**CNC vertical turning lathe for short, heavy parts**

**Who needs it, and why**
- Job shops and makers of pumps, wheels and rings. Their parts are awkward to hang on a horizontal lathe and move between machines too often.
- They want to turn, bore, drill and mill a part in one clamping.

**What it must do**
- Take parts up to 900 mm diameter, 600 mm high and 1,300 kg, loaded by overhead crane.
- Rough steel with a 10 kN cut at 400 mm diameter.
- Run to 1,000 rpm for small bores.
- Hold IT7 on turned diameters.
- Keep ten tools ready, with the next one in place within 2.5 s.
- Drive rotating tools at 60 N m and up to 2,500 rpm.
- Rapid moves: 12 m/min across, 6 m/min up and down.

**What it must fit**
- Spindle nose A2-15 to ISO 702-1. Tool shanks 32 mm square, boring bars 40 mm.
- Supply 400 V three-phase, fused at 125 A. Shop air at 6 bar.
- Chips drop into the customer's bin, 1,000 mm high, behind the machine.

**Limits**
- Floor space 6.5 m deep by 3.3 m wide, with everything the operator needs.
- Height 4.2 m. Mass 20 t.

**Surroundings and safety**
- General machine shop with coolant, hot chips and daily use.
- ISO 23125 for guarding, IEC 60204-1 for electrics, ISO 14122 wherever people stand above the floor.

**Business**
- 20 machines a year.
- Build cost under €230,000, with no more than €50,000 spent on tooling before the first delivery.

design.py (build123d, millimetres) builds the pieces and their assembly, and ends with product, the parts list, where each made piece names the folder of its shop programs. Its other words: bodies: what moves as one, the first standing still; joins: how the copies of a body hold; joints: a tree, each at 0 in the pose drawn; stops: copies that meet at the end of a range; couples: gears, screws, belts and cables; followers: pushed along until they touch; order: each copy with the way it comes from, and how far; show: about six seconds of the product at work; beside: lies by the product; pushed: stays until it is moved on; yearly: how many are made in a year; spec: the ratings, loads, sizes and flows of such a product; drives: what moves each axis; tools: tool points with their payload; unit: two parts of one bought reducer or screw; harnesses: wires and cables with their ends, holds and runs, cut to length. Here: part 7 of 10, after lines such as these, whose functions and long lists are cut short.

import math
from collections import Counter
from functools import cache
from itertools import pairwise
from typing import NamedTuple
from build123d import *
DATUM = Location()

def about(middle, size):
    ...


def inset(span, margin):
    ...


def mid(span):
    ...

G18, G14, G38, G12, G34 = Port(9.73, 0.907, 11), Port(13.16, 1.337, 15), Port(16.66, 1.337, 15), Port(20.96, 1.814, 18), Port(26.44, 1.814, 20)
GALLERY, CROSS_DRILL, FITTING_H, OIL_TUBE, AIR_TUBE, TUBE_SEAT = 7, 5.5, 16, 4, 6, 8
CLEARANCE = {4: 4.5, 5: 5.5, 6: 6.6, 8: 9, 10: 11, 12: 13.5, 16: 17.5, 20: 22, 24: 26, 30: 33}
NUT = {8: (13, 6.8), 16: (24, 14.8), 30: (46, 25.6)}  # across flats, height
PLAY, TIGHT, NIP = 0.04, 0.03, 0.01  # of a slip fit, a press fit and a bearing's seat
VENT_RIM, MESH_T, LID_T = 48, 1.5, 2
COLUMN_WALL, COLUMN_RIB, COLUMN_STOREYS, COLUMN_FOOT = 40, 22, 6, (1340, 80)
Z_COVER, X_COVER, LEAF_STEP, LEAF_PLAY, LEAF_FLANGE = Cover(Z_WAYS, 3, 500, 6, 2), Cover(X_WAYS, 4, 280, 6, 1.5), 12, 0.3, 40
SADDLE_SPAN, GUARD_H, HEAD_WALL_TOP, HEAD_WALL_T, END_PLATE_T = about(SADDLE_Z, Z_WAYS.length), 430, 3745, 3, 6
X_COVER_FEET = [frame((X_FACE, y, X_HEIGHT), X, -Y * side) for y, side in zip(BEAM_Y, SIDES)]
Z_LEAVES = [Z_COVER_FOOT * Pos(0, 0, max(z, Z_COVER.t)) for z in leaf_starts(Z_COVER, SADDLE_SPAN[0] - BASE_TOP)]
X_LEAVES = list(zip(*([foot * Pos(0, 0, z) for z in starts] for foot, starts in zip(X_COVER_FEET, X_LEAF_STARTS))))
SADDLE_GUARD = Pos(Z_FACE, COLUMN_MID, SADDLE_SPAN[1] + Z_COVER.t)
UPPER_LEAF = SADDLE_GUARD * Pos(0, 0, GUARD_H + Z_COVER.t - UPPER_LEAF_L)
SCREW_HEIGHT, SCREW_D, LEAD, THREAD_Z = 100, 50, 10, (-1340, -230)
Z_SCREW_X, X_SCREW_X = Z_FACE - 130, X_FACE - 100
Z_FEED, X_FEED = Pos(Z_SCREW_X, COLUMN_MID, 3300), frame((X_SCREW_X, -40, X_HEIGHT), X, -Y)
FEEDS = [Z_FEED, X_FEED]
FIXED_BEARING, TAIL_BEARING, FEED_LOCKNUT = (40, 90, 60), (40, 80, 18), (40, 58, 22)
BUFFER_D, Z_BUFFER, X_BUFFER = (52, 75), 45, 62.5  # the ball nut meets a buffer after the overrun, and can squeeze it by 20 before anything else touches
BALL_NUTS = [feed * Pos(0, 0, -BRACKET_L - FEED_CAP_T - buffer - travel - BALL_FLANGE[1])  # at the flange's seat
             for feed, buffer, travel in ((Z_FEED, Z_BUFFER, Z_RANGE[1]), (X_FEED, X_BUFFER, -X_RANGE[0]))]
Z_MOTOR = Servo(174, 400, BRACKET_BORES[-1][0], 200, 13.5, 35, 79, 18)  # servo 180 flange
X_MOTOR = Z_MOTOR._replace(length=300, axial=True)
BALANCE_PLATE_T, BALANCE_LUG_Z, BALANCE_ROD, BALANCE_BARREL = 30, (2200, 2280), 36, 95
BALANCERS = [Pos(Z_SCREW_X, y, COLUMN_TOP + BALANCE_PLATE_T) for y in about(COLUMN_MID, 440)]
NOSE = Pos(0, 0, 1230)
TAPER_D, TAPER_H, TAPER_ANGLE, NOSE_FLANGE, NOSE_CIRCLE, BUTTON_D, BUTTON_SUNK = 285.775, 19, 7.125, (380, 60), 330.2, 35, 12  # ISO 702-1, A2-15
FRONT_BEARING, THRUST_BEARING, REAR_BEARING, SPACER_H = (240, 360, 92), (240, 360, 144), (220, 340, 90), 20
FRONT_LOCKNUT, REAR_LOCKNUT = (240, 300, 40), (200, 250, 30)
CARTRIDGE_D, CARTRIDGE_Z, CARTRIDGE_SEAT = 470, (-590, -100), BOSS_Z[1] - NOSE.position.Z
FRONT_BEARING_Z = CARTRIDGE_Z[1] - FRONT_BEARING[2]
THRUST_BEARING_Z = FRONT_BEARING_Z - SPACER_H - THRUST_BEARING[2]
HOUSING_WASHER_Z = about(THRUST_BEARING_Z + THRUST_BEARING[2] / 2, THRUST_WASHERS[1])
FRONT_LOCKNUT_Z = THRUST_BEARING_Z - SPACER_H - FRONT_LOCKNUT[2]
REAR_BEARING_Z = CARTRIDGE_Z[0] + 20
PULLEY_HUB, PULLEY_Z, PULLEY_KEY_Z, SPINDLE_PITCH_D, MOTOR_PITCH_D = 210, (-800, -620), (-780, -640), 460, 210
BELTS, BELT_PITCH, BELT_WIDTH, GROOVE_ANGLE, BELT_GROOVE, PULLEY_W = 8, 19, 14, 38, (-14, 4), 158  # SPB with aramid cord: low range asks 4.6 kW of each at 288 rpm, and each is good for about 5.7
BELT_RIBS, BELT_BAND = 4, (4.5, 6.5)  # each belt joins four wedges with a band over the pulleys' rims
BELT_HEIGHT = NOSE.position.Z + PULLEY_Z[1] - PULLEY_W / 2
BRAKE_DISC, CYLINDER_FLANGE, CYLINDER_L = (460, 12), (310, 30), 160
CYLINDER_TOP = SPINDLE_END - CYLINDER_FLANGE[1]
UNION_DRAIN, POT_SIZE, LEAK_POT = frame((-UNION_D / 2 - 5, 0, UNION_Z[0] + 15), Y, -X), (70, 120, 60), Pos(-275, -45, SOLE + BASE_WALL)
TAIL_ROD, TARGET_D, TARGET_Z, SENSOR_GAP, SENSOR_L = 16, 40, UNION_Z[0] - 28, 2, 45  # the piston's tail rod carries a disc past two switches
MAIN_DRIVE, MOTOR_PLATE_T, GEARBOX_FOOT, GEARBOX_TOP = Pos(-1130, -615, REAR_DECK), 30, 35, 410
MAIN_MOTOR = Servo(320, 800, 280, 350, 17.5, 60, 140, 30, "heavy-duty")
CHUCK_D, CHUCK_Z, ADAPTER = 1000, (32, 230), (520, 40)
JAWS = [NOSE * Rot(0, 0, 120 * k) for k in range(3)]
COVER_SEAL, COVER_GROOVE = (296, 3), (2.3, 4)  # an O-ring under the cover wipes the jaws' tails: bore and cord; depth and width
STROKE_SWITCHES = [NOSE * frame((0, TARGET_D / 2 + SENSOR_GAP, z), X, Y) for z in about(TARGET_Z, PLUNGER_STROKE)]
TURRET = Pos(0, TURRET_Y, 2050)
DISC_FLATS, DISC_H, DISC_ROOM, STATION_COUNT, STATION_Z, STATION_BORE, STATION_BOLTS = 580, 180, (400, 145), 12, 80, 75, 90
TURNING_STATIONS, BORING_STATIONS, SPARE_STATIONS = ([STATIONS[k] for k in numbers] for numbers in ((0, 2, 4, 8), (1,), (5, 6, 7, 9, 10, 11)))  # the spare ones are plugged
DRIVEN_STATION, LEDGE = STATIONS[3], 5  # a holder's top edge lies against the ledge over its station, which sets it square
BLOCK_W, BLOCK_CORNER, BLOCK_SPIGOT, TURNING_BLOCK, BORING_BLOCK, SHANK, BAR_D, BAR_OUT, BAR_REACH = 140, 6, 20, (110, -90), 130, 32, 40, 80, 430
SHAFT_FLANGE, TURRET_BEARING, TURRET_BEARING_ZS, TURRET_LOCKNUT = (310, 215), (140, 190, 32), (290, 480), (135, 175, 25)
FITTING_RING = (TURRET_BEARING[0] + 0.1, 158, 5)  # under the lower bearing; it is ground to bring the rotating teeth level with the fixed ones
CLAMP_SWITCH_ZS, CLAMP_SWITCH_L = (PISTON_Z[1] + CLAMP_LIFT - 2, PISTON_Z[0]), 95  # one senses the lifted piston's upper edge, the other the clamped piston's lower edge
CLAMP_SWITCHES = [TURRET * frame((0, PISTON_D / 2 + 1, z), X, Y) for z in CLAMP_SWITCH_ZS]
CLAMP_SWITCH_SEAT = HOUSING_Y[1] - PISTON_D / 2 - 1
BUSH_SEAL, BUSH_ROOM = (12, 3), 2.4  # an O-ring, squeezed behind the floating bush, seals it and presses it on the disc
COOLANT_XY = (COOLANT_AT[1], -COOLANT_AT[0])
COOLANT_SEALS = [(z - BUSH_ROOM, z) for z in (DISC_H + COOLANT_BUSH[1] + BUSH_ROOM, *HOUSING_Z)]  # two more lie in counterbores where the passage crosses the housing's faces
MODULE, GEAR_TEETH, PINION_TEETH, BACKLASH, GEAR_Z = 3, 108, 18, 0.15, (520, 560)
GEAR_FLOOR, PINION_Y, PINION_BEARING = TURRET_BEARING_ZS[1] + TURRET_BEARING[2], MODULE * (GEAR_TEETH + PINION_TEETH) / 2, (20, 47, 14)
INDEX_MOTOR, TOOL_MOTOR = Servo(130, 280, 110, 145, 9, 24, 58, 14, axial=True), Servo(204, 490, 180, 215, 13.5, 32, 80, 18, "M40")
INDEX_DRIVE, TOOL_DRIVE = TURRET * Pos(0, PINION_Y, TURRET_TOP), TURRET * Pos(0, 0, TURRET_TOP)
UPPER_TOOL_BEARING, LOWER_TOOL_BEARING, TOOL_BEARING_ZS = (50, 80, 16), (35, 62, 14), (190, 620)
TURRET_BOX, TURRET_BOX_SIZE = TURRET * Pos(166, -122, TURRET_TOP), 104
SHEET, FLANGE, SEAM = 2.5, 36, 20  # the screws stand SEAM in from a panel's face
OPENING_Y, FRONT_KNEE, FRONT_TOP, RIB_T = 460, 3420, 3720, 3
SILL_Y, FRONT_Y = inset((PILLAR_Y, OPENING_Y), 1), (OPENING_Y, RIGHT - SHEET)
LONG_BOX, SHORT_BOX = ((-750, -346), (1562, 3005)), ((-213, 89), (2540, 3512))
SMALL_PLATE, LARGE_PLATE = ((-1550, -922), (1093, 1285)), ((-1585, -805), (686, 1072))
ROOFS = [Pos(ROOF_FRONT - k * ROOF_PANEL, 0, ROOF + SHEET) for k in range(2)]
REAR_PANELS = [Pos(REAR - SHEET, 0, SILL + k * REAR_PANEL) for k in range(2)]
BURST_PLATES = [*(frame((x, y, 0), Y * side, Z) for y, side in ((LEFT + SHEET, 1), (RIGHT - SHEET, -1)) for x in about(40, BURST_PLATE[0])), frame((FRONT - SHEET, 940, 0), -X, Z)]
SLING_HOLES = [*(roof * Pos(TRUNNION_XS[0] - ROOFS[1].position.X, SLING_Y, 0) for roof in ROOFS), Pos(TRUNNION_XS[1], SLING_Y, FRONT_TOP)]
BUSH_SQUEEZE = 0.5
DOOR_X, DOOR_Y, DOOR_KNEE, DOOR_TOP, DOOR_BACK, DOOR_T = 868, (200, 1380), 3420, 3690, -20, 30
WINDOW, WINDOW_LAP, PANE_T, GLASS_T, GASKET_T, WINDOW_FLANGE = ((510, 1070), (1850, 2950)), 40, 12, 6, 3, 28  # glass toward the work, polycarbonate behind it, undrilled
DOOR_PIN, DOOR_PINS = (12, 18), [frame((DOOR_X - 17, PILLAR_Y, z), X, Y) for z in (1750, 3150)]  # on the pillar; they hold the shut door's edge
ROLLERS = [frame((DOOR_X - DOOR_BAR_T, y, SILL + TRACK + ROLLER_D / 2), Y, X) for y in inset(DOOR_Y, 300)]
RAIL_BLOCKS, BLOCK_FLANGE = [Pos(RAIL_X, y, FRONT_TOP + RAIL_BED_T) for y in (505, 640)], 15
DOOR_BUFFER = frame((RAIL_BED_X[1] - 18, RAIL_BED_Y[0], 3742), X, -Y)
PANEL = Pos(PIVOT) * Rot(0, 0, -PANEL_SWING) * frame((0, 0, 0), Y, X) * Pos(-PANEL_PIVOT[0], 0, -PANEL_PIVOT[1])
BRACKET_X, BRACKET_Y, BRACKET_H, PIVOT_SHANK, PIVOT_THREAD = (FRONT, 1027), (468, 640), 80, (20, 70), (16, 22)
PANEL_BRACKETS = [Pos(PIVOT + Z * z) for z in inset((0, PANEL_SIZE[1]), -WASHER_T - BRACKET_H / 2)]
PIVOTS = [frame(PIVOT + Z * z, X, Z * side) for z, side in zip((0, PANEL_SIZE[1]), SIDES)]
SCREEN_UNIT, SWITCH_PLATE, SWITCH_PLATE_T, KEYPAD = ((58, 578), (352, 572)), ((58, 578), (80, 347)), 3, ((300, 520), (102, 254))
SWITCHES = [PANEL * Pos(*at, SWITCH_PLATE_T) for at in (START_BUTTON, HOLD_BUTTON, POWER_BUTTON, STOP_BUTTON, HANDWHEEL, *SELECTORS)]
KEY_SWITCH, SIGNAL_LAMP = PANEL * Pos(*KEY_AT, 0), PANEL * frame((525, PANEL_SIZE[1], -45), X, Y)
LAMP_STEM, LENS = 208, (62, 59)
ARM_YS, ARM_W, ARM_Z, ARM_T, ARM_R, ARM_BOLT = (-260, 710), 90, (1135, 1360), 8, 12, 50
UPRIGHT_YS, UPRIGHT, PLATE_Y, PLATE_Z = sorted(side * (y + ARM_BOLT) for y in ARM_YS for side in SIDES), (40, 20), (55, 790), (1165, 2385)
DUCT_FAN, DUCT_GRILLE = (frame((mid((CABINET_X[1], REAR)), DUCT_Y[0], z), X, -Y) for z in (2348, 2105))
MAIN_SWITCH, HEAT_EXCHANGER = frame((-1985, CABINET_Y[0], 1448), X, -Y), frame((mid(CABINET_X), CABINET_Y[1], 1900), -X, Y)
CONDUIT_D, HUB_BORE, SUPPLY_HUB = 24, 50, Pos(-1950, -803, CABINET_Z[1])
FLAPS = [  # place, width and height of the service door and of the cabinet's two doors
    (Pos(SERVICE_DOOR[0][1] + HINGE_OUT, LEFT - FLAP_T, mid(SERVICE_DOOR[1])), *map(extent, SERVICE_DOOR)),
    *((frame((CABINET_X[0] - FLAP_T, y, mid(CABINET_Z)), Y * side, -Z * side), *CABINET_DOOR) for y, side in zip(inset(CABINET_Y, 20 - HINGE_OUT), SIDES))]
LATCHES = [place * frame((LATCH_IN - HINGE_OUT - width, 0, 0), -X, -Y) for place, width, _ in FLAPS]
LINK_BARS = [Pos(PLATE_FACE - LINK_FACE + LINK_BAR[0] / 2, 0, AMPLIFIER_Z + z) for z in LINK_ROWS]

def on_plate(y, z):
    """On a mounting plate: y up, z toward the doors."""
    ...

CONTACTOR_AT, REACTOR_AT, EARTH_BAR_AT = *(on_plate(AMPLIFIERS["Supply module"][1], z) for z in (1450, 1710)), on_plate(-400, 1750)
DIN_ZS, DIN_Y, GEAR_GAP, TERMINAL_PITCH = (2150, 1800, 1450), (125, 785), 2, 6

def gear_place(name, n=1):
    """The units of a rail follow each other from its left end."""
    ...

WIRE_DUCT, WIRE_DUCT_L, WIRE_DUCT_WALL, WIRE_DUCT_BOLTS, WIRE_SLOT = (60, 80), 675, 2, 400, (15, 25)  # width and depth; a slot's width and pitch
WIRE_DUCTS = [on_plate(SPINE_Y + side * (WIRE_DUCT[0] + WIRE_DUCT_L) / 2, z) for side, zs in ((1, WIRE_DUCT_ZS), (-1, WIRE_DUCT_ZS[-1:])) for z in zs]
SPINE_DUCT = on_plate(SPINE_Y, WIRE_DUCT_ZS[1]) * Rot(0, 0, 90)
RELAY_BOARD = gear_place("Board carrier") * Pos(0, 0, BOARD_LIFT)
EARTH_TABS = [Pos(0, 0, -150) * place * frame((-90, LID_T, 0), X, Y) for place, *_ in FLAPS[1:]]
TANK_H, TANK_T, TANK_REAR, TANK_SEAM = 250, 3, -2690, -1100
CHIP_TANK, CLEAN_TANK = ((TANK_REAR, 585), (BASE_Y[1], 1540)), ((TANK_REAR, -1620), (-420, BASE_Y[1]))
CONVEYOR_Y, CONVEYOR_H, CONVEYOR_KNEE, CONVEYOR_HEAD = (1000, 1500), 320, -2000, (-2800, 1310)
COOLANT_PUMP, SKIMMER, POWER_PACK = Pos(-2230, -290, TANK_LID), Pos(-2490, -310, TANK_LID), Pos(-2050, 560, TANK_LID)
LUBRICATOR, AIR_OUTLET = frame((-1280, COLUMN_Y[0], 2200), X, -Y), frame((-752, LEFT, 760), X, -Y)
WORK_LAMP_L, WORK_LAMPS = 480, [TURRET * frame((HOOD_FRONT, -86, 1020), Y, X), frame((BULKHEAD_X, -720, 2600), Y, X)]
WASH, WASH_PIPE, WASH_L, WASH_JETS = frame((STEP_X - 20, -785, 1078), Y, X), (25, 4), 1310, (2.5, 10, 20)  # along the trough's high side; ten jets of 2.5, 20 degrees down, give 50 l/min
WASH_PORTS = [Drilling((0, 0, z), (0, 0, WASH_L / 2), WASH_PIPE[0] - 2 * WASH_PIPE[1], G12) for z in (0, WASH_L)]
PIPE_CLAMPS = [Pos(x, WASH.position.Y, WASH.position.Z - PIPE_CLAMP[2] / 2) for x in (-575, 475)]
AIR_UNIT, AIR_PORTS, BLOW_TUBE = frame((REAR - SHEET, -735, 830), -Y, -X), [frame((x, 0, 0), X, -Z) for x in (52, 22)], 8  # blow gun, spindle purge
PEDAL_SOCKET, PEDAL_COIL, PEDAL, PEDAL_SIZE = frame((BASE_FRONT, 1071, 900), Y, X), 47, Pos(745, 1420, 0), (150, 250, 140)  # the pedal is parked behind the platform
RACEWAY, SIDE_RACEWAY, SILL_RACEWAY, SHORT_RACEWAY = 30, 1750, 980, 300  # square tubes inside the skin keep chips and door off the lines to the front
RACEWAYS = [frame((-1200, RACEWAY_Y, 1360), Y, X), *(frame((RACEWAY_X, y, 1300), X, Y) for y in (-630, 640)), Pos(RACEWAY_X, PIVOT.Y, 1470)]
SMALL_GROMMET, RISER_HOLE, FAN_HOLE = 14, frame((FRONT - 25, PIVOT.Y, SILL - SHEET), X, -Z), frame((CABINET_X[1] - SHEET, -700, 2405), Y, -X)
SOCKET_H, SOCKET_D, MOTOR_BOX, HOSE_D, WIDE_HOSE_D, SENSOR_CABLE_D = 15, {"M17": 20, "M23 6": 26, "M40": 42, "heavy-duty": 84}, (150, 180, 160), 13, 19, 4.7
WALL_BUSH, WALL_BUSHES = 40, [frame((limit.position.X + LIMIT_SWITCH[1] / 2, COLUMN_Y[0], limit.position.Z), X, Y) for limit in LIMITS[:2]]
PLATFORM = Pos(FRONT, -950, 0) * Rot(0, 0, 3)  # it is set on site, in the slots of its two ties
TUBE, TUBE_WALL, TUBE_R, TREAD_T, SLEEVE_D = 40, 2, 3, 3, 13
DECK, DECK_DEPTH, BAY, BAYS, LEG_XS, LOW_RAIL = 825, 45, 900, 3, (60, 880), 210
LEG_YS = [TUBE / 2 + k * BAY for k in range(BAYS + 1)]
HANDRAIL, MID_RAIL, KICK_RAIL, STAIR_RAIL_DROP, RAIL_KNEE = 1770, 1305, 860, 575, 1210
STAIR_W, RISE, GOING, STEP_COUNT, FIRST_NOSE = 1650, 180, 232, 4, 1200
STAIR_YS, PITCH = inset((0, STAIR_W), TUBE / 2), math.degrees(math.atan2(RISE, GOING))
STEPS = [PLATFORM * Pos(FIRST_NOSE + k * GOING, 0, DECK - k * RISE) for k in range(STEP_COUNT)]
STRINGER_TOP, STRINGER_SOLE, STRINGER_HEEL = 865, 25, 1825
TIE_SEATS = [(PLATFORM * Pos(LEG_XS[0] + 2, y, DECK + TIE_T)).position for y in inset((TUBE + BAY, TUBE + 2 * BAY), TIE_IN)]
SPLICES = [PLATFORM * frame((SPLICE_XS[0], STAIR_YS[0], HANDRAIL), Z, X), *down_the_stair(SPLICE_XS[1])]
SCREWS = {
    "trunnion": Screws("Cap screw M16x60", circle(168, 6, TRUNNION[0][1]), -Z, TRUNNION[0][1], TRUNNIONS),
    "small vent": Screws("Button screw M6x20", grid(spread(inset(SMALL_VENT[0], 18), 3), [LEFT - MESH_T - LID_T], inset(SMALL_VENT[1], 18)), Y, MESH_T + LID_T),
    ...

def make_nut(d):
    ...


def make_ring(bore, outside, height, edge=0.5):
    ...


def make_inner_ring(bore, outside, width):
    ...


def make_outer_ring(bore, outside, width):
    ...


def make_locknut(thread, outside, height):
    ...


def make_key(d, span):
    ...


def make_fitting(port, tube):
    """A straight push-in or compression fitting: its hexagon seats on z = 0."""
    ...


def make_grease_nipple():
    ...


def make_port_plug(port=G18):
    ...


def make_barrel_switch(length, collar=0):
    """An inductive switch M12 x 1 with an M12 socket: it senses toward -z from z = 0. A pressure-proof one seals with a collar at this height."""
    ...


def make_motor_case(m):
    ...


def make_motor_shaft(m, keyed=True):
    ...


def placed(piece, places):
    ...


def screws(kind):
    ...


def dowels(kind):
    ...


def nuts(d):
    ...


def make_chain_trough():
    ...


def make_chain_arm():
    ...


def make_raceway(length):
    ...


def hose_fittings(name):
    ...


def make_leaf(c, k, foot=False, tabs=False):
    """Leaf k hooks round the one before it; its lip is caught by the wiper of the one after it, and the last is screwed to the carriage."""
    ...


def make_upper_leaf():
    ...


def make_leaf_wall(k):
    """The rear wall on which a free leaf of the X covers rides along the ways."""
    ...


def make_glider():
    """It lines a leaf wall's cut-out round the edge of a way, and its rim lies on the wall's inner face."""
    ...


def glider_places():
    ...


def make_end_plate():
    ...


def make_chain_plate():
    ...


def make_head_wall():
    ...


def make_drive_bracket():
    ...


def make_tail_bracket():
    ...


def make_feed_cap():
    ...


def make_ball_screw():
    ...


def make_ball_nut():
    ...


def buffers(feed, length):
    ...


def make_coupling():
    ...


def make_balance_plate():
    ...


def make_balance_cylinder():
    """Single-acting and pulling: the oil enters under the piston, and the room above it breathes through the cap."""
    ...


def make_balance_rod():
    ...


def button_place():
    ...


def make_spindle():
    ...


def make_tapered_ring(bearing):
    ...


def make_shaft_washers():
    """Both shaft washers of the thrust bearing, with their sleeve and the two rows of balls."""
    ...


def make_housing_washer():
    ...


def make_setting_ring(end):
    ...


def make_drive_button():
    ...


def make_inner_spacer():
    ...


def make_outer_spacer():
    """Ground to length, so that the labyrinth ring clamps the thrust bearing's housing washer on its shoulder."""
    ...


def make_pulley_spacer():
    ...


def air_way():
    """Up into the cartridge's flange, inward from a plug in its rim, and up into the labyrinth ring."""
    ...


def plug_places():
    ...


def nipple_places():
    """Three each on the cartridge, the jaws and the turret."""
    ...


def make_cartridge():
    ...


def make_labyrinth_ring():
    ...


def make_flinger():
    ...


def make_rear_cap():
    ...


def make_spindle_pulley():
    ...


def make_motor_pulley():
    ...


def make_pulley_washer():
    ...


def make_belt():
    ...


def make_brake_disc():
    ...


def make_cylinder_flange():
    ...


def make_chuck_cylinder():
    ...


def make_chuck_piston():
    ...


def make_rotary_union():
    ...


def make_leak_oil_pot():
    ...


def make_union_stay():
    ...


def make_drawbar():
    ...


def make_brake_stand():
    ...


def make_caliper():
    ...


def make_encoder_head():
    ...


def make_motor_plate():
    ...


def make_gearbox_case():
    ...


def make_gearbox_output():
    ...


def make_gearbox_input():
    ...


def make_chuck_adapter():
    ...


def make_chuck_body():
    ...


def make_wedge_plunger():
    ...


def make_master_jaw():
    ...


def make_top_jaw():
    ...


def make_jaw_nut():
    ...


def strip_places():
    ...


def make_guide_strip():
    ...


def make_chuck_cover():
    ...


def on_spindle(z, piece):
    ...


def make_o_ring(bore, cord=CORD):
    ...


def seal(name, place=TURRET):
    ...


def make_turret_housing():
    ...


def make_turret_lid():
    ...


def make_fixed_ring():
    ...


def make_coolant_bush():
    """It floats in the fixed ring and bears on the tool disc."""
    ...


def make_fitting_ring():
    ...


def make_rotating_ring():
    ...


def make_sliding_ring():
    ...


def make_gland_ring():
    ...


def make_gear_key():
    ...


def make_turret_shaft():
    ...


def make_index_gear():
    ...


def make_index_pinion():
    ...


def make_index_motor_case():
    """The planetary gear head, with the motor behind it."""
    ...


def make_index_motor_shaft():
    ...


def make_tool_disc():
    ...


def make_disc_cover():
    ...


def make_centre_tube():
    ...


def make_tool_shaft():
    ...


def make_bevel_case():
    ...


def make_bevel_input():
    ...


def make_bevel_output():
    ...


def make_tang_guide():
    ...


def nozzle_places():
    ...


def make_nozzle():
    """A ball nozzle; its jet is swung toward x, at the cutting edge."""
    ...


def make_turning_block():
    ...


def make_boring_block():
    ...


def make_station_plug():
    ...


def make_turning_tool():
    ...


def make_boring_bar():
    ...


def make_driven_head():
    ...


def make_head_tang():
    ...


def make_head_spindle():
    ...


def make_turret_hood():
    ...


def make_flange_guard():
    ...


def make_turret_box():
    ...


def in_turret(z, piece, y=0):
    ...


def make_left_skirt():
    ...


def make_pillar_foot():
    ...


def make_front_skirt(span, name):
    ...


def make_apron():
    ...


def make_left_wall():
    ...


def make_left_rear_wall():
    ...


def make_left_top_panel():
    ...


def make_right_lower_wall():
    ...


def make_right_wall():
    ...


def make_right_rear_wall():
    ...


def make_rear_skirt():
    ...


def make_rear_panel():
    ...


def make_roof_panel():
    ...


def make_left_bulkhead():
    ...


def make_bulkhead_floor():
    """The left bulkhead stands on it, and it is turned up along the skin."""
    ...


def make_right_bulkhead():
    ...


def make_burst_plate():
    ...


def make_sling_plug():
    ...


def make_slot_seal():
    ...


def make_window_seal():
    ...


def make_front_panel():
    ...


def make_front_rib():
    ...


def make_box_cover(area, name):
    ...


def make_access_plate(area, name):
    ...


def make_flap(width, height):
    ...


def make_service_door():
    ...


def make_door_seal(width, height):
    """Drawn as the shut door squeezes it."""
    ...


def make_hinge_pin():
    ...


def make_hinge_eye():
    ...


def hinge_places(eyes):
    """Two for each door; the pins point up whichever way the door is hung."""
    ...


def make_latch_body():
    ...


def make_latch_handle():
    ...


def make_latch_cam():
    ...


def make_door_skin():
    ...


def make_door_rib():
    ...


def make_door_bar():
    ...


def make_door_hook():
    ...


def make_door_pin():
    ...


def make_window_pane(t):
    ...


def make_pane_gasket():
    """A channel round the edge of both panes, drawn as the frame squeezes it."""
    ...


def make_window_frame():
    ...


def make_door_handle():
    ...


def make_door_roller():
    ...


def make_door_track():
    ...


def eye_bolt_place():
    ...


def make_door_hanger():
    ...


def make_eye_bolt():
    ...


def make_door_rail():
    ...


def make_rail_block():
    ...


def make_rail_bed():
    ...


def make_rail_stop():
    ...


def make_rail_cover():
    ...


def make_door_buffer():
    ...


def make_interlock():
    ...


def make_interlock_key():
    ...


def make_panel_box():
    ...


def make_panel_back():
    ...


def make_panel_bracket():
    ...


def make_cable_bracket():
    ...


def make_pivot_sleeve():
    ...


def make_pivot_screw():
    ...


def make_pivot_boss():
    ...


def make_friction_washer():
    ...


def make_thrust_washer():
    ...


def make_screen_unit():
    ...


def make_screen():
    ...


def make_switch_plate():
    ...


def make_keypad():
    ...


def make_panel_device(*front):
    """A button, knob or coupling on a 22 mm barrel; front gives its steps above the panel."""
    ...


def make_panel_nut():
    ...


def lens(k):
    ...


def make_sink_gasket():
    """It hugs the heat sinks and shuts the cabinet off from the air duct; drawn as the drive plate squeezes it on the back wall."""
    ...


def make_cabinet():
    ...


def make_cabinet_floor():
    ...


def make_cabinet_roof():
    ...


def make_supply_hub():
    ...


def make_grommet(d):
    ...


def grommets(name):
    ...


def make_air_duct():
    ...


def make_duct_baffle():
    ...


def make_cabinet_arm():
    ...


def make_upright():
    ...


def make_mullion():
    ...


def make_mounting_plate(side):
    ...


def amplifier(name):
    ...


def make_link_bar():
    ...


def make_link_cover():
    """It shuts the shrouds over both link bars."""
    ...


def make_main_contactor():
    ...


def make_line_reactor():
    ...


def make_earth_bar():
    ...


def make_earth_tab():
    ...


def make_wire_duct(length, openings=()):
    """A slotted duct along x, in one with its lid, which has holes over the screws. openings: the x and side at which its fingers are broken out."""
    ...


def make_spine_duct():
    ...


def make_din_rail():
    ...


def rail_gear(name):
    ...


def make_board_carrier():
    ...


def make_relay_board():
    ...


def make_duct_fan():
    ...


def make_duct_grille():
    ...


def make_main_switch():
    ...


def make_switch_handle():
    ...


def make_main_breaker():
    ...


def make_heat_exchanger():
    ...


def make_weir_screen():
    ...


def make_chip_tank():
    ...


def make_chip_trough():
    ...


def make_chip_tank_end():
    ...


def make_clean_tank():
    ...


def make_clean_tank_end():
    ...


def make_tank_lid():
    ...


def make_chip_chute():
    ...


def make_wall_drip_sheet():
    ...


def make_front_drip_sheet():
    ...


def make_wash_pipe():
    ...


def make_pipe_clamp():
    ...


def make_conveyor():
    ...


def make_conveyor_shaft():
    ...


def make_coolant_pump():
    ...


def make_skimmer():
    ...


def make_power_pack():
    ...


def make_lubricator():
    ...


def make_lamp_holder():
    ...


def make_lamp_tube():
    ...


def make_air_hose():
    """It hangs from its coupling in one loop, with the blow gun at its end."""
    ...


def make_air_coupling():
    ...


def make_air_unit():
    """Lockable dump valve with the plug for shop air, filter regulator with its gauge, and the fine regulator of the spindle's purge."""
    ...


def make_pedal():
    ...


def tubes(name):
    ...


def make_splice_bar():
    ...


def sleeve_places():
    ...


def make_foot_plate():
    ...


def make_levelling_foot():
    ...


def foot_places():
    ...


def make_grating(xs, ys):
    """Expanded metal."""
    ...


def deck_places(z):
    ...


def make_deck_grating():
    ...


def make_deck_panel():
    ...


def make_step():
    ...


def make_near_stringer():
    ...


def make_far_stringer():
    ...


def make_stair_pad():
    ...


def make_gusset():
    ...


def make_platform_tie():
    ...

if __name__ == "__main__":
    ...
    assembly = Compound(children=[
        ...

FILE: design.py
        RACEWAYS[0] * make_raceway(SIDE_RACEWAY),  # Side raceway-1
        RACEWAYS[1] * make_raceway(SILL_RACEWAY),  # Sill raceway-1
        *placed(make_raceway(SHORT_RACEWAY), RACEWAYS[2:]),  # Short raceway
        *placed(make_ring(SENSOR_CABLE_D, WALL_BUSH + BUSH_SQUEEZE, COLUMN_WALL), WALL_BUSHES),  # Wall bush
        *hose_fittings("Small hose fitting"),  # Small hose fitting
        *hose_fittings("Hose fitting"),  # Hose fitting
        make_chain_trough(),  # Chain trough-1
        make_chain_arm(),  # Chain arm-1
        Z_LEAVES[0] * make_leaf(Z_COVER, 0, foot=True),  # Bottom leaf-1
        Z_LEAVES[1] * make_leaf(Z_COVER, 1),  # Middle leaf-1
        Z_LEAVES[2] * make_leaf(Z_COVER, 2),  # Top leaf-1
        SADDLE_GUARD * make_leaf(Z_COVER._replace(length=GUARD_H), 0, foot=True),  # Saddle guard-1
        UPPER_LEAF * make_upper_leaf(),  # Upper leaf-1
        *placed(make_leaf(X_COVER, 0), X_LEAVES[0]),  # End leaf
        *placed(make_leaf(X_COVER, 1), X_LEAVES[1]),  # Inner leaf
        *placed(make_leaf(X_COVER, 2), X_LEAVES[2]),  # Outer leaf
        *placed(make_leaf(X_COVER, 3, tabs=True), X_LEAVES[3]),  # Slide leaf
        *placed(make_leaf_wall(1), X_LEAVES[1]),  # Inner leaf wall
        *placed(make_leaf_wall(2), X_LEAVES[2]),  # Outer leaf wall
        *placed(make_glider(), glider_places()),  # Glider
        X_COVER_FEET[0] * make_chain_plate(),  # Chain plate-1
        X_COVER_FEET[0] * make_window_seal(),  # Window seal-1
        X_COVER_FEET[1] * make_end_plate(),  # End plate-1
        make_head_wall(),  # Head wall-1
        *placed(make_drive_bracket(), FEEDS),  # Drive bracket
        *placed(make_tail_bracket(), FEEDS),  # Tail bracket
        *placed(make_feed_cap(), FEEDS),  # Feed cap
        *placed(make_ball_screw(), FEEDS),  # Ball screw
        *placed(make_ball_nut(), BALL_NUTS),  # Ball nut
        *placed(make_inner_ring(*FIXED_BEARING), [f * Pos(0, 0, THREAD_Z[1]) for f in FEEDS]),  # Feed bearing inner ring
        *placed(make_outer_ring(*FIXED_BEARING), [f * Pos(0, 0, THREAD_Z[1]) for f in FEEDS]),  # Feed bearing outer ring
        *placed(make_inner_ring(*TAIL_BEARING), [f * Pos(0, 0, THREAD_Z[0] - TAIL_BEARING[2]) for f in FEEDS]),  # Tail bearing inner ring
        *placed(make_outer_ring(*TAIL_BEARING), [f * Pos(0, 0, THREAD_Z[0] - TAIL_BEARING[2]) for f in FEEDS]),  # Tail bearing outer ring
        *placed(make_locknut(*FEED_LOCKNUT), [f * Pos(0, 0, THREAD_Z[1] + FIXED_BEARING[2]) for f in FEEDS]),  # Feed locknut
        *buffers(Z_FEED, Z_BUFFER),  # Z buffer
        *buffers(X_FEED, X_BUFFER),  # X buffer
        *placed(make_coupling(), FEEDS),  # Coupling
        Z_FEED * make_motor_case(Z_MOTOR),  # Z motor case-1
        Z_FEED * make_motor_shaft(Z_MOTOR, keyed=False),  # Z motor shaft-1
        X_FEED * make_motor_case(X_MOTOR),  # X motor case-1
        X_FEED * make_motor_shaft(X_MOTOR, keyed=False),  # X motor shaft-1
        *placed(make_balance_plate(), BALANCERS),  # Balance plate
        *placed(make_balance_cylinder(), BALANCERS),  # Balance cylinder
        *placed(make_balance_rod(), [Pos(Z_SCREW_X, b.position.Y, BALANCE_LUG_Z[1]) for b in BALANCERS]),  # Balance rod
        *placed(make_nut(30), [Pos(Z_SCREW_X, b.position.Y, BALANCE_LUG_Z[0] - NUT[30][1]) for b in BALANCERS]),  # Nut M30
        NOSE * make_spindle(),  # Spindle-1
        NOSE * Pos(button_place()) * Pos(0, 0, -BUTTON_SUNK) * make_drive_button(),  # Drive button-1
        NOSE * make_cartridge(),  # Cartridge-1
        NOSE * air_way()[0].place * make_fitting(G18, AIR_TUBE),  # Air fitting-1
        *placed(make_port_plug(), plug_places()),  # Port plug
        *placed(make_grease_nipple(), nipple_places()),  # Grease nipple
        NOSE * make_labyrinth_ring(),  # Labyrinth ring-1
        NOSE * make_flinger(),  # Flinger-1
        NOSE * make_rear_cap(),  # Rear cap-1
        on_spindle(CARTRIDGE_Z[1], make_setting_ring("Front")),  # Front setting ring-1
        on_spindle(FRONT_BEARING_Z, make_tapered_ring(FRONT_BEARING)),  # Front bearing inner ring-1
        on_spindle(FRONT_BEARING_Z, make_outer_ring(*FRONT_BEARING)),  # Front bearing outer ring-1
        on_spindle(THRUST_BEARING_Z, make_shaft_washers()),  # Thrust bearing inner ring-1
        on_spindle(HOUSING_WASHER_Z[0], make_housing_washer()),  # Thrust bearing outer ring-1
        on_spindle(REAR_BEARING_Z + REAR_BEARING[2], make_setting_ring("Rear")),  # Rear setting ring-1
        on_spindle(REAR_BEARING_Z, make_tapered_ring(REAR_BEARING)),  # Rear bearing inner ring-1
        on_spindle(REAR_BEARING_Z, make_outer_ring(*REAR_BEARING)),  # Rear bearing outer ring-1
        *[on_spindle(z - SPACER_H, make_inner_spacer()) for z in (FRONT_BEARING_Z, THRUST_BEARING_Z)],  # Inner spacer
        on_spindle(HOUSING_WASHER_Z[1], make_outer_spacer()),  # Outer spacer-1
        on_spindle(PULLEY_Z[1], make_pulley_spacer()),  # Pulley spacer-1
        on_spindle(FRONT_LOCKNUT_Z, make_locknut(*FRONT_LOCKNUT)),  # Front locknut-1
        on_spindle(PULLEY_Z[0] - REAR_LOCKNUT[2], make_locknut(*REAR_LOCKNUT)),  # Rear locknut-1
        NOSE * make_key(PULLEY_HUB, PULLEY_KEY_Z),  # Pulley key-1
        NOSE * make_spindle_pulley(),  # Spindle pulley-1
        NOSE * make_brake_disc(),  # Brake disc-1
        NOSE * make_cylinder_flange(),  # Cylinder flange-1
        on_spindle(CYLINDER_TOP + 2, make_ring(CYLINDER_FLANGE[0] - 3 * TIGHT, CYLINDER_FLANGE[0] + 20, 18)),  # Encoder ring-1
        NOSE * make_chuck_cylinder(),  # Chuck cylinder-1
        NOSE * make_chuck_piston(),  # Chuck piston-1
        NOSE * make_rotary_union(),  # Rotary union-1
        *placed(make_barrel_switch(SENSOR_L), STROKE_SWITCHES),  # Stroke switch
        NOSE * make_drawbar(),  # Drawbar-1
        make_brake_stand(),  # Brake stand-1
        make_union_stay(),  # Union stay-1
        LEAK_POT * make_leak_oil_pot(),  # Leak-oil pot-1
        make_caliper(),  # Brake caliper-1
        make_encoder_head(),  # Encoder head-1
        MAIN_DRIVE * make_motor_plate(),  # Motor plate-1
        SCREWS["tension"].places[0] * Pos(0, 0, -SCREWS["tension"].grip) * make_nut(16),  # Tension nut-1
        MAIN_DRIVE * make_gearbox_case(),  # Gearbox case-1
        MAIN_DRIVE * make_gearbox_output(),  # Gearbox output-1
        MAIN_DRIVE * make_gearbox_input(),  # Gearbox input-1
        MAIN_DRIVE * Pos(0, 0, GEARBOX_TOP) * make_motor_case(MAIN_MOTOR),  # Main motor case-1
        MAIN_DRIVE * Pos(0, 0, GEARBOX_TOP) * make_motor_shaft(MAIN_MOTOR),  # Main motor shaft-1
        MAIN_DRIVE * make_motor_pulley(),  # Motor pulley-1
        MAIN_DRIVE * Pos(SCREWS["motor pulley"].seats[0]) * make_pulley_washer(),  # Pulley washer-1
        *placed(make_belt(), [Pos(0, 0, z) for z in about(BELT_HEIGHT, BELT_RIBS * BELT_PITCH)]),  # Belt
        NOSE * make_chuck_adapter(),  # Chuck adapter-1
        seal("Drawbar seal", NOSE),  # Drawbar seal-1
        NOSE * make_chuck_body(),  # Chuck body-1
        NOSE * make_wedge_plunger(),  # Wedge plunger-1
        *placed(make_master_jaw(), JAWS),  # Master jaw
        *placed(make_top_jaw(), JAWS),  # Top jaw
        *placed(make_jaw_nut(), JAWS),  # Jaw nut
        *placed(make_guide_strip(), strip_places()),  # Guide strip
        NOSE * make_chuck_cover(),  # Chuck cover-1
        on_spindle(CHUCK_Z[1] + COVER_GROOVE[0] / 2, make_o_ring(*COVER_SEAL)),  # Cover seal-1
        TURRET * make_turret_housing(),  # Turret housing-1
        TURRET * make_turret_lid(),  # Turret lid-1
        TURRET * make_fixed_ring(),  # Fixed ring-1
        TURRET * Pos(*COOLANT_XY, DISC_H) * make_coolant_bush(),  # Coolant bush-1
        *placed(make_o_ring(*BUSH_SEAL), [TURRET * Pos(*COOLANT_XY, mid(room)) for room in COOLANT_SEALS]),  # Bush seal
        *placed(make_nozzle(), nozzle_places()),  # Nozzle
        *placed(make_barrel_switch(CLAMP_SWITCH_L, CLAMP_SWITCH_SEAT), CLAMP_SWITCHES),  # Clamp switch
        TURRET * make_rotating_ring(),  # Rotating ring-1
        TURRET * make_sliding_ring(),  # Sliding ring-1
        TURRET * make_gland_ring(),  # Gland ring-1
        seal("Piston seal"),  # Piston seal-1
        seal("Hub seal"),  # Hub seal-1
        seal("Rod seal"),  # Rod seal-1
        seal("Gland seal"),  # Piston seal-2
        seal("Disc seal"),  # Disc seal-1
        TURRET * make_turret_shaft(),  # Turret shaft-1
        in_turret(TURRET_BEARING_ZS[0] - FITTING_RING[2], make_fitting_ring()),  # Fitting ring-1
        *[in_turret(z, make_inner_ring(*TURRET_BEARING)) for z in TURRET_BEARING_ZS],  # Turret bearing inner ring
        *[in_turret(z, make_outer_ring(*TURRET_BEARING)) for z in TURRET_BEARING_ZS],  # Turret bearing outer ring
        TURRET * make_gear_key(),  # Gear key-1
        TURRET * make_index_gear(),  # Index gear-1
        in_turret(GEAR_Z[1], make_locknut(*TURRET_LOCKNUT)),  # Turret locknut-1
        in_turret(0, make_index_pinion(), PINION_Y),  # Index pinion-1
        in_turret(GEAR_FLOOR - PINION_BEARING[2], make_inner_ring(*PINION_BEARING), PINION_Y),  # Pinion bearing inner ring-1
        in_turret(GEAR_FLOOR - PINION_BEARING[2], make_outer_ring(*PINION_BEARING), PINION_Y),  # Pinion bearing outer ring-1
        INDEX_DRIVE * make_index_motor_case(),  # Index motor case-1
        INDEX_DRIVE * make_index_motor_shaft(),  # Index motor shaft-1
        TOOL_DRIVE * make_motor_case(TOOL_MOTOR),  # Tool motor case-1
        TOOL_DRIVE * make_motor_shaft(TOOL_MOTOR),  # Tool motor shaft-1
        TURRET * make_centre_tube(),  # Centre tube-1
        TURRET * make_tool_shaft(),  # Tool shaft-1
        in_turret(TOOL_BEARING_ZS[0], make_inner_ring(*LOWER_TOOL_BEARING)),  # Lower tool bearing inner ring-1
        in_turret(TOOL_BEARING_ZS[0], make_outer_ring(*LOWER_TOOL_BEARING)),  # Lower tool bearing outer ring-1
        in_turret(TOOL_BEARING_ZS[1], make_inner_ring(*UPPER_TOOL_BEARING)),  # Upper tool bearing inner ring-1
        in_turret(TOOL_BEARING_ZS[1], make_outer_ring(*UPPER_TOOL_BEARING)),  # Upper tool bearing outer ring-1
        TURRET * make_bevel_case(),  # Bevel case-1
        TURRET * make_bevel_input(),  # Bevel input-1
        TURRET * make_bevel_output(),  # Bevel output-1
        TURRET * make_tang_guide(),  # Tang guide-1
        TURRET * make_tool_disc(),  # Tool disc-1
        TURRET * make_disc_cover(),  # Disc cover-1
        *placed(make_turning_block(), TURNING_STATIONS),  # Turning block
        *placed(make_turning_tool(), TURNING_STATIONS),  # Turning tool
        *placed(make_boring_block(), BORING_STATIONS),  # Boring block
        *placed(make_station_plug(), SPARE_STATIONS),  # Station plug
        BORING_STATIONS[0] * Pos(BAR_OUT, 0, 0) * make_boring_bar(),  # Boring bar-1
        DRIVEN_STATION * make_driven_head(),  # Driven head-1
        DRIVEN_STATION * make_head_tang(),  # Head tang-1
        DRIVEN_STATION * Pos(BAR_OUT, 0, 0) * make_head_spindle(),  # Head spindle-1
        TURRET * make_turret_hood(),  # Turret hood-1
        TURRET * make_flange_guard(),  # Flange guard-1
        TURRET_BOX * make_turret_box(),  # Turret box-1
        make_left_skirt(),  # Left skirt-1
        make_pillar_foot(),  # Pillar foot-1
        make_front_skirt(SILL_Y, "sill"),  # Sill-1
        make_front_skirt(FRONT_Y, "right skirt"),  # Right skirt-1
        make_apron(),  # Apron-1
        make_left_wall(),  # Left wall-1
        make_left_rear_wall(),  # Left rear wall-1
        make_left_top_panel(),  # Left top panel-1
        make_right_lower_wall(),  # Right lower wall-1
        make_right_wall(),  # Right wall-1
        make_right_rear_wall(),  # Right rear wall-1
        make_rear_skirt(),  # Rear skirt-1
        *placed(make_rear_panel(), REAR_PANELS),  # Rear panel
        *placed(make_roof_panel(), ROOFS),  # Roof panel
        make_left_bulkhead(),  # Left bulkhead-1
        make_bulkhead_floor(),  # Bulkhead floor-1
        make_right_bulkhead(),  # Right bulkhead-1
        *placed(make_burst_plate(), BURST_PLATES),  # Burst plate
        *placed(make_sling_plug(), SLING_HOLES),  # Sling plug
        make_slot_seal(),  # Slot seal-1
        make_front_panel(),  # Front panel-1
        *placed(make_front_rib(), [Pos(0, OPENING_Y + RIB_T - FRONT_Y[1], 0), DATUM]),  # Front rib
        make_box_cover(LONG_BOX, "long box"),  # Long box cover-1
        make_box_cover(SHORT_BOX, "short box"),  # Short box cover-1
        make_access_plate(SMALL_PLATE, "small plate"),  # Small access plate-1
        make_access_plate(LARGE_PLATE, "large plate"),  # Large access plate-1
        FLAPS[0][0] * make_service_door(),  # Service door-1
        *placed(make_flap(*FLAPS[1][1:]), [place for place, *_ in FLAPS[1:]]),  # Cabinet door
        FLAPS[0][0] * make_door_seal(*FLAPS[0][1:]),  # Service door seal-1
        *placed(make_door_seal(*FLAPS[1][1:]), [place for place, *_ in FLAPS[1:]]),  # Cabinet door seal
        *placed(make_earth_tab(), EARTH_TABS),  # Earth tab
        *placed(make_hinge_pin(), hinge_places(False)),  # Hinge pin
        *placed(make_hinge_eye(), hinge_places(True)),  # Hinge eye
        *placed(make_latch_body(), LATCHES),  # Latch body
        *placed(make_latch_handle(), LATCHES),  # Latch handle
        *placed(make_latch_cam(), LATCHES),  # Latch cam
        make_door_skin(),  # Door skin-1
        *placed(make_door_rib(), [Pos(0, y, 0) for y in (DOOR_Y[0], DOOR_Y[1] - RIB_T)]),  # Door rib
        make_door_bar(),  # Door bar-1
        make_door_hook(),  # Door hook-1
        *placed(make_door_pin(), DOOR_PINS),  # Door pin
        *placed(make_nut(8), [pin * Pos(0, 0, -SHEET - NUT[8][1]) for pin in DOOR_PINS]),  # Nut M8
        Pos(DOOR_X - SHEET - GASKET_T, 0, 0) * make_window_pane(PANE_T),  # Window pane-1
        Pos(DOOR_X - SHEET - GASKET_T - PANE_T, 0, 0) * make_window_pane(GLASS_T),  # Window glass-1
        make_pane_gasket(),  # Pane gasket-1
        make_window_frame(),  # Window frame-1
        make_door_handle(),  # Door handle-1
        *placed(make_door_roller(), ROLLERS),  # Door roller
        make_door_track(),  # Door track-1
        make_door_hanger(),  # Door hanger-1
        eye_bolt_place() * make_eye_bolt(),  # Eye bolt-1
        make_door_rail(),  # Door rail-1
        *placed(make_rail_block(), RAIL_BLOCKS),  # Rail block
        make_rail_bed(),  # Rail bed-1
        make_rail_stop(),  # Rail stop-1
        make_rail_cover(),  # Rail cover-1
        DOOR_BUFFER * make_door_buffer(),  # Door buffer-1
        make_interlock(),  # Interlock-1
        make_interlock_key(),  # Interlock key-1
        PANEL * make_panel_box(),  # Panel box-1
        PANEL * make_panel_back(),  # Panel back-1
        PANEL_BRACKETS[0] * make_cable_bracket(),  # Cable bracket-1
        PIVOTS[0] * make_thrust_washer(),  # Thrust washer-1
        PIVOTS[0] * make_pivot_sleeve(),  # Pivot sleeve-1
        PANEL_BRACKETS[1] * make_panel_bracket(),  # Panel bracket-1
        PIVOTS[1] * make_pivot_screw(),  # Pivot screw-1
        PIVOTS[1] * make_friction_washer(),  # Friction washer-1
        PIVOTS[1] * Pos(0, 0, -LID_T - PIVOT_THREAD[1]) * make_pivot_boss(),  # Pivot boss-1
        PANEL * make_screen_unit(),  # Screen unit-1
        PANEL * make_screen(),  # Screen-1
        PANEL * make_switch_plate(),  # Switch plate-1
        PANEL * make_keypad(),  # Keypad-1
        SWITCHES[0] * make_panel_device((30, 9), (24, 13)),  # Start button-1
        SWITCHES[1] * make_panel_device((30, 9), (24, 13)),  # Hold button-1
        SWITCHES[2] * make_panel_device((28, 6), (20, 10)),  # Power button-1
        SWITCHES[3] * make_panel_device((54, 2), (28, 22), (40, 36)),  # Emergency stop-1
        SWITCHES[4] * make_panel_device((72, 6), (58, 24), (44, 30)),  # Handwheel-1
        *placed(make_panel_device((32, 4), (26, 22)), SWITCHES[5:]),  # Selector
        KEY_SWITCH * make_panel_device((30, 8), (18, 20)),  # Key switch-1
        SIGNAL_LAMP * make_panel_device((46, 12), (34, 24), (44, 66), (28, 84)),  # Signal foot-1
        SIGNAL_LAMP * Pos(0, 0, 84) * make_ring(0, LENS[0] - 4, LAMP_STEM - 84, 3),  # Signal body-1
        lens(0),  # Green lens-1
        lens(1),  # Amber lens-1
        lens(2),  # Red lens-1
        *placed(make_panel_nut(), [*(place * Pos(0, 0, -SWITCH_PLATE_T) for place in SWITCHES), *(place * Pos(0, 0, -LID_T) for place in (KEY_SWITCH, SIGNAL_LAMP)),
                                   *(place * Pos(0, 0, -SHEET) for place in (AIR_OUTLET, PEDAL_SOCKET)), *(latch * Pos(0, 0, -LID_T) for latch in LATCHES)]),  # Panel nut
        make_cabinet(),  # Cabinet-1
        make_cabinet_floor(),  # Cabinet floor-1
        make_cabinet_roof(),  # Cabinet roof-1
        make_air_duct(),  # Air duct-1
        make_duct_baffle(),  # Duct baffle-1
        SUPPLY_HUB * make_supply_hub(),  # Supply hub-1
        *grommets("spindle"),  # Grommet
        *grommets("main motor"),  # Power grommet
        *grommets("column"),  # Trunk grommet
        *grommets("tank"),  # Tank grommet
        *placed(make_grommet(SMALL_GROMMET), [RISER_HOLE, FAN_HOLE]),  # Small grommet
        *placed(make_cabinet_arm(), [Pos(0, y, 0) for y in ARM_YS]),  # Cabinet arm
        *placed(make_upright(), [Pos(0, y, 0) for y in UPRIGHT_YS]),  # Upright
        make_mullion(),  # Mullion-1
        make_mounting_plate(-1),  # Drive plate-1
        make_sink_gasket(),  # Sink gasket-1
        make_mounting_plate(1),  # Control plate-1
        amplifier("Supply module"),  # Supply module-1
        amplifier("Spindle amplifier"),  # Spindle amplifier-1
        amplifier("Tool amplifier"),  # Tool amplifier-1
        amplifier("Feed amplifier"),  # Feed amplifier-1
        amplifier("Index amplifier"),  # Index amplifier-1

        *placed(make_link_bar(), LINK_BARS),  # Link bar
        make_link_cover(),  # Link cover-1
        CONTACTOR_AT * make_main_contactor(),  # Main contactor-1
        REACTOR_AT * make_line_reactor(),  # Line reactor-1
        EARTH_BAR_AT * make_earth_bar(),  # Earth bar-1
        *placed(make_wire_duct(WIRE_DUCT_L), WIRE_DUCTS),  # Wire duct
        SPINE_DUCT * make_spine_duct(),  # Spine duct-1
        *placed(make_din_rail(), [on_plate(mid(DIN_Y), z) for z in DIN_ZS]),  # DIN rail
        *rail_gear("Branch breaker"),  # Branch breaker
        *rail_gear("Distribution block"),  # Distribution block
        *rail_gear("Transformer"),  # Transformer
        *rail_gear("Fuse module"),  # Fuse module
        *rail_gear("Motor starter"),  # Motor starter
        *rail_gear("Breaker"),  # Breaker
        *rail_gear("Power supply"),  # Power supply
        *rail_gear("Safety relay"),  # Safety relay
        *rail_gear("Input unit"),  # Input unit
        *rail_gear("Terminal strip"),  # Terminal strip
        *rail_gear("Earth block"),  # Earth block
        gear_place("Board carrier") * make_board_carrier(),  # Board carrier-1
        RELAY_BOARD * make_relay_board(),  # Relay board-1
        DUCT_FAN * make_duct_fan(),  # Duct fan-1
        DUCT_GRILLE * make_duct_grille(),  # Duct grille-1
        MAIN_SWITCH * make_main_switch(),  # Main switch-1
        MAIN_SWITCH * make_switch_handle(),  # Switch handle-1
        MAIN_SWITCH * make_main_breaker(),  # Main breaker-1
        HEAT_EXCHANGER * make_heat_exchanger(),  # Heat exchanger-1
        make_chip_tank(),  # Chip tank-1
        make_chip_trough(),  # Chip trough-1
        *[Pos(x, 0, 0) * make_chip_tank_end() for x in inset(CHIP_TANK[0], TANK_T / 2)],  # Chip tank end
        make_clean_tank(),  # Clean tank-1
        make_clean_tank_end(),  # Clean tank end-1
        make_weir_screen(),  # Weir screen-1
        make_tank_lid(),  # Tank lid-1
        make_chip_chute(),  # Chip chute-1
        make_wall_drip_sheet(),  # Wall drip sheet-1
        make_front_drip_sheet(),  # Front drip sheet-1
        WASH * make_wash_pipe(),  # Wash pipe-1
        WASH * WASH_PORTS[1].place * make_port_plug(G12),  # Pipe plug-1
        *placed(make_pipe_clamp(), PIPE_CLAMPS),  # Pipe clamp
        make_conveyor(),  # Conveyor-1
        Pos(CONVEYOR_HEAD[0], 0, CONVEYOR_HEAD[1]) * make_conveyor_shaft(),  # Conveyor shaft-1
        COOLANT_PUMP * make_coolant_pump(),  # Coolant pump-1
        SKIMMER * make_skimmer(),  # Skimmer-1
        POWER_PACK * make_power_pack(),  # Power pack-1
        LUBRICATOR * make_lubricator(),  # Lubricator-1
        *placed(make_lamp_holder(), WORK_LAMPS),  # Lamp holder
        *placed(make_lamp_tube(), WORK_LAMPS),  # Lamp tube
        AIR_OUTLET * make_air_coupling(),  # Air coupling-1
        AIR_OUTLET * make_air_hose(),  # Air hose-1
        AIR_UNIT * make_air_unit(),  # Air unit-1
        PEDAL_SOCKET * make_panel_device((28, 4), (12, 14)),  # Pedal socket-1
        PEDAL * make_pedal(),  # Pedal-1
        *tubes("Leg"),  # Leg
        *tubes("Rail post"),  # Rail post
        *tubes("Cross rail"),  # Cross rail
        *tubes("Rear beam"),  # Rear beam
        *tubes("Bay rail"),  # Bay rail
        *tubes("Side rail"),  # Side rail
        *tubes("Front rail"),  # Front rail
        *tubes("Front handrail"),  # Front handrail
        *tubes("Stair head"),  # Stair head
        *tubes("Near handrail"),  # Near handrail
        *tubes("Far handrail"),  # Far handrail
        *tubes("Landing handrail"),  # Landing handrail
        *tubes("Knee rail"),  # Knee rail
        *placed(make_splice_bar(), SPLICES),  # Splice bar
        *tubes("Stair handrail"),  # Stair handrail
        *tubes("Landing rail"),  # Landing rail
        *tubes("Stair rail"),  # Stair rail
        *tubes("Mid post"),  # Mid post
        *tubes("Foot post"),  # Foot post
        *placed(make_ring(CLEARANCE[8], SLEEVE_D, TUBE, 0), sleeve_places()),  # Post sleeve
        *placed(make_foot_plate(), foot_places()),  # Foot plate
        *placed(make_levelling_foot(), foot_places()),  # Levelling foot
        *placed(make_deck_panel(), deck_places(DECK)),  # Deck panel
        *placed(make_deck_grating(), deck_places(DECK - TREAD_T)),  # Deck grating
        *placed(make_step(), STEPS),  # Step
        *placed(make_grating((-195, -8), inset((0, STAIR_W), 25)), [step * Pos(0, 0, -TREAD_T) for step in STEPS]),  # Step grating
        PLATFORM * make_near_stringer(),  # Near stringer-1
        PLATFORM * Pos(0, STAIR_W, 0) * make_far_stringer(),  # Far stringer-1
        *placed(make_stair_pad(), [PLATFORM * Pos(STRINGER_HEEL + 5, y + side * 3, 0) for y, side in zip(STAIR_YS, (1, -1))]),  # Stair pad
        PLATFORM * Pos(LEG_XS[0] + TUBE / 2, LEG_YS[0], KICK_RAIL + TUBE / 2) * make_gusset(),  # Gusset-1
        *placed(make_platform_tie(), [Pos(0, seat.Y, 0) for seat in TIE_SEATS]),  # Platform tie
        *screws("Button screw M4x16"),  # Button screw M4x16
        *screws("Button screw M5x12"),  # Button screw M5x12
        *screws("Button screw M6x12"),  # Button screw M6x12
        *screws("Button screw M6x20"),  # Button screw M6x20
        *screws("Button screw M8x20"),  # Button screw M8x20
        *screws("Button screw M8x55"),  # Button screw M8x55
        *screws("Cap screw M8x30"),  # Cap screw M8x30
        *screws("Cap screw M8x120"),  # Cap screw M8x120
        *screws("Cap screw M10x35"),  # Cap screw M10x35
        *screws("Cap screw M12x40"),  # Cap screw M12x40
        *screws("Cap screw M12x55"),  # Cap screw M12x55
        *screws("Cap screw M16x30"),  # Cap screw M16x30
        *screws("Cap screw M16x60"),  # Cap screw M16x60
        *screws("Cap screw M16x95"),  # Cap screw M16x95
        *screws("Cap screw M20x80"),  # Cap screw M20x80
        *screws("Cap screw M24x200"),  # Cap screw M24x200
        *screws("Cap screw M30x130"),  # Cap screw M30x130
        *screws("Set screw M12x40"),  # Set screw M12x40
        *screws("Hex screw M16x150"),  # Hex screw M16x150
        *dowels("Dowel 12x60"),  # Dowel 12x60
        *dowels("Dowel 20x80"),  # Dowel 20x80
        *nuts(8),  # Nut M8
    ])


# ---- The product

GREY, DARK, CREAM, WHITE = "#8f9399 paint", "#2b2d33 paint", "#b5b09c paint", "#d3d6df paint"
STANDARD = {"Cap": "ISO4762", "Button": "ISO7380", "Set": "ISO4026", "Hex": "ISO4017", "Dowel": "ISO2338"}


def made(material, finish, *names, **more):
    return {name: {"folder": name.lower().replace(" ", "_").replace("-", "_"), "material": material, "finish": finish, **more} for name in names}


def bought(what, finish, grams, material="steel C45", **more):
    """One unit; grams gives the mass of each of its pieces."""
    return {name: {"bought": what, "finish": finish, "material": material, "grams": g, **more} for name, g in grams.items()}


def bearing(name, what, grams):
    return bought(what, "steel", {f"{name} inner ring": 0.25 * grams, f"{name} outer ring": 0.75 * grams}, "bearing steel 100Cr6")


def thread(male, d, pitch, span):
    return {"male": male, "d": d, "pitch": pitch, "from": [0, 0, span[0]], "to": [0, 0, span[1]]}


def stud(port, span):
    return [thread(True, port.d, port.pitch, span)]


def sockets(places, d, pitch, span):
    """Inside threads of a bought unit, along the z of each place."""
    return [{"male": False, "d": d, "pitch": pitch, **{end: (place * Pos(0, 0, z)).position for end, z in zip(("from", "to"), span)}} for place in places]


def ports(*drillings):
    return [found for way in drillings for found in sockets([way.place], way.port.d, way.port.pitch, (0, -way.port.depth))]
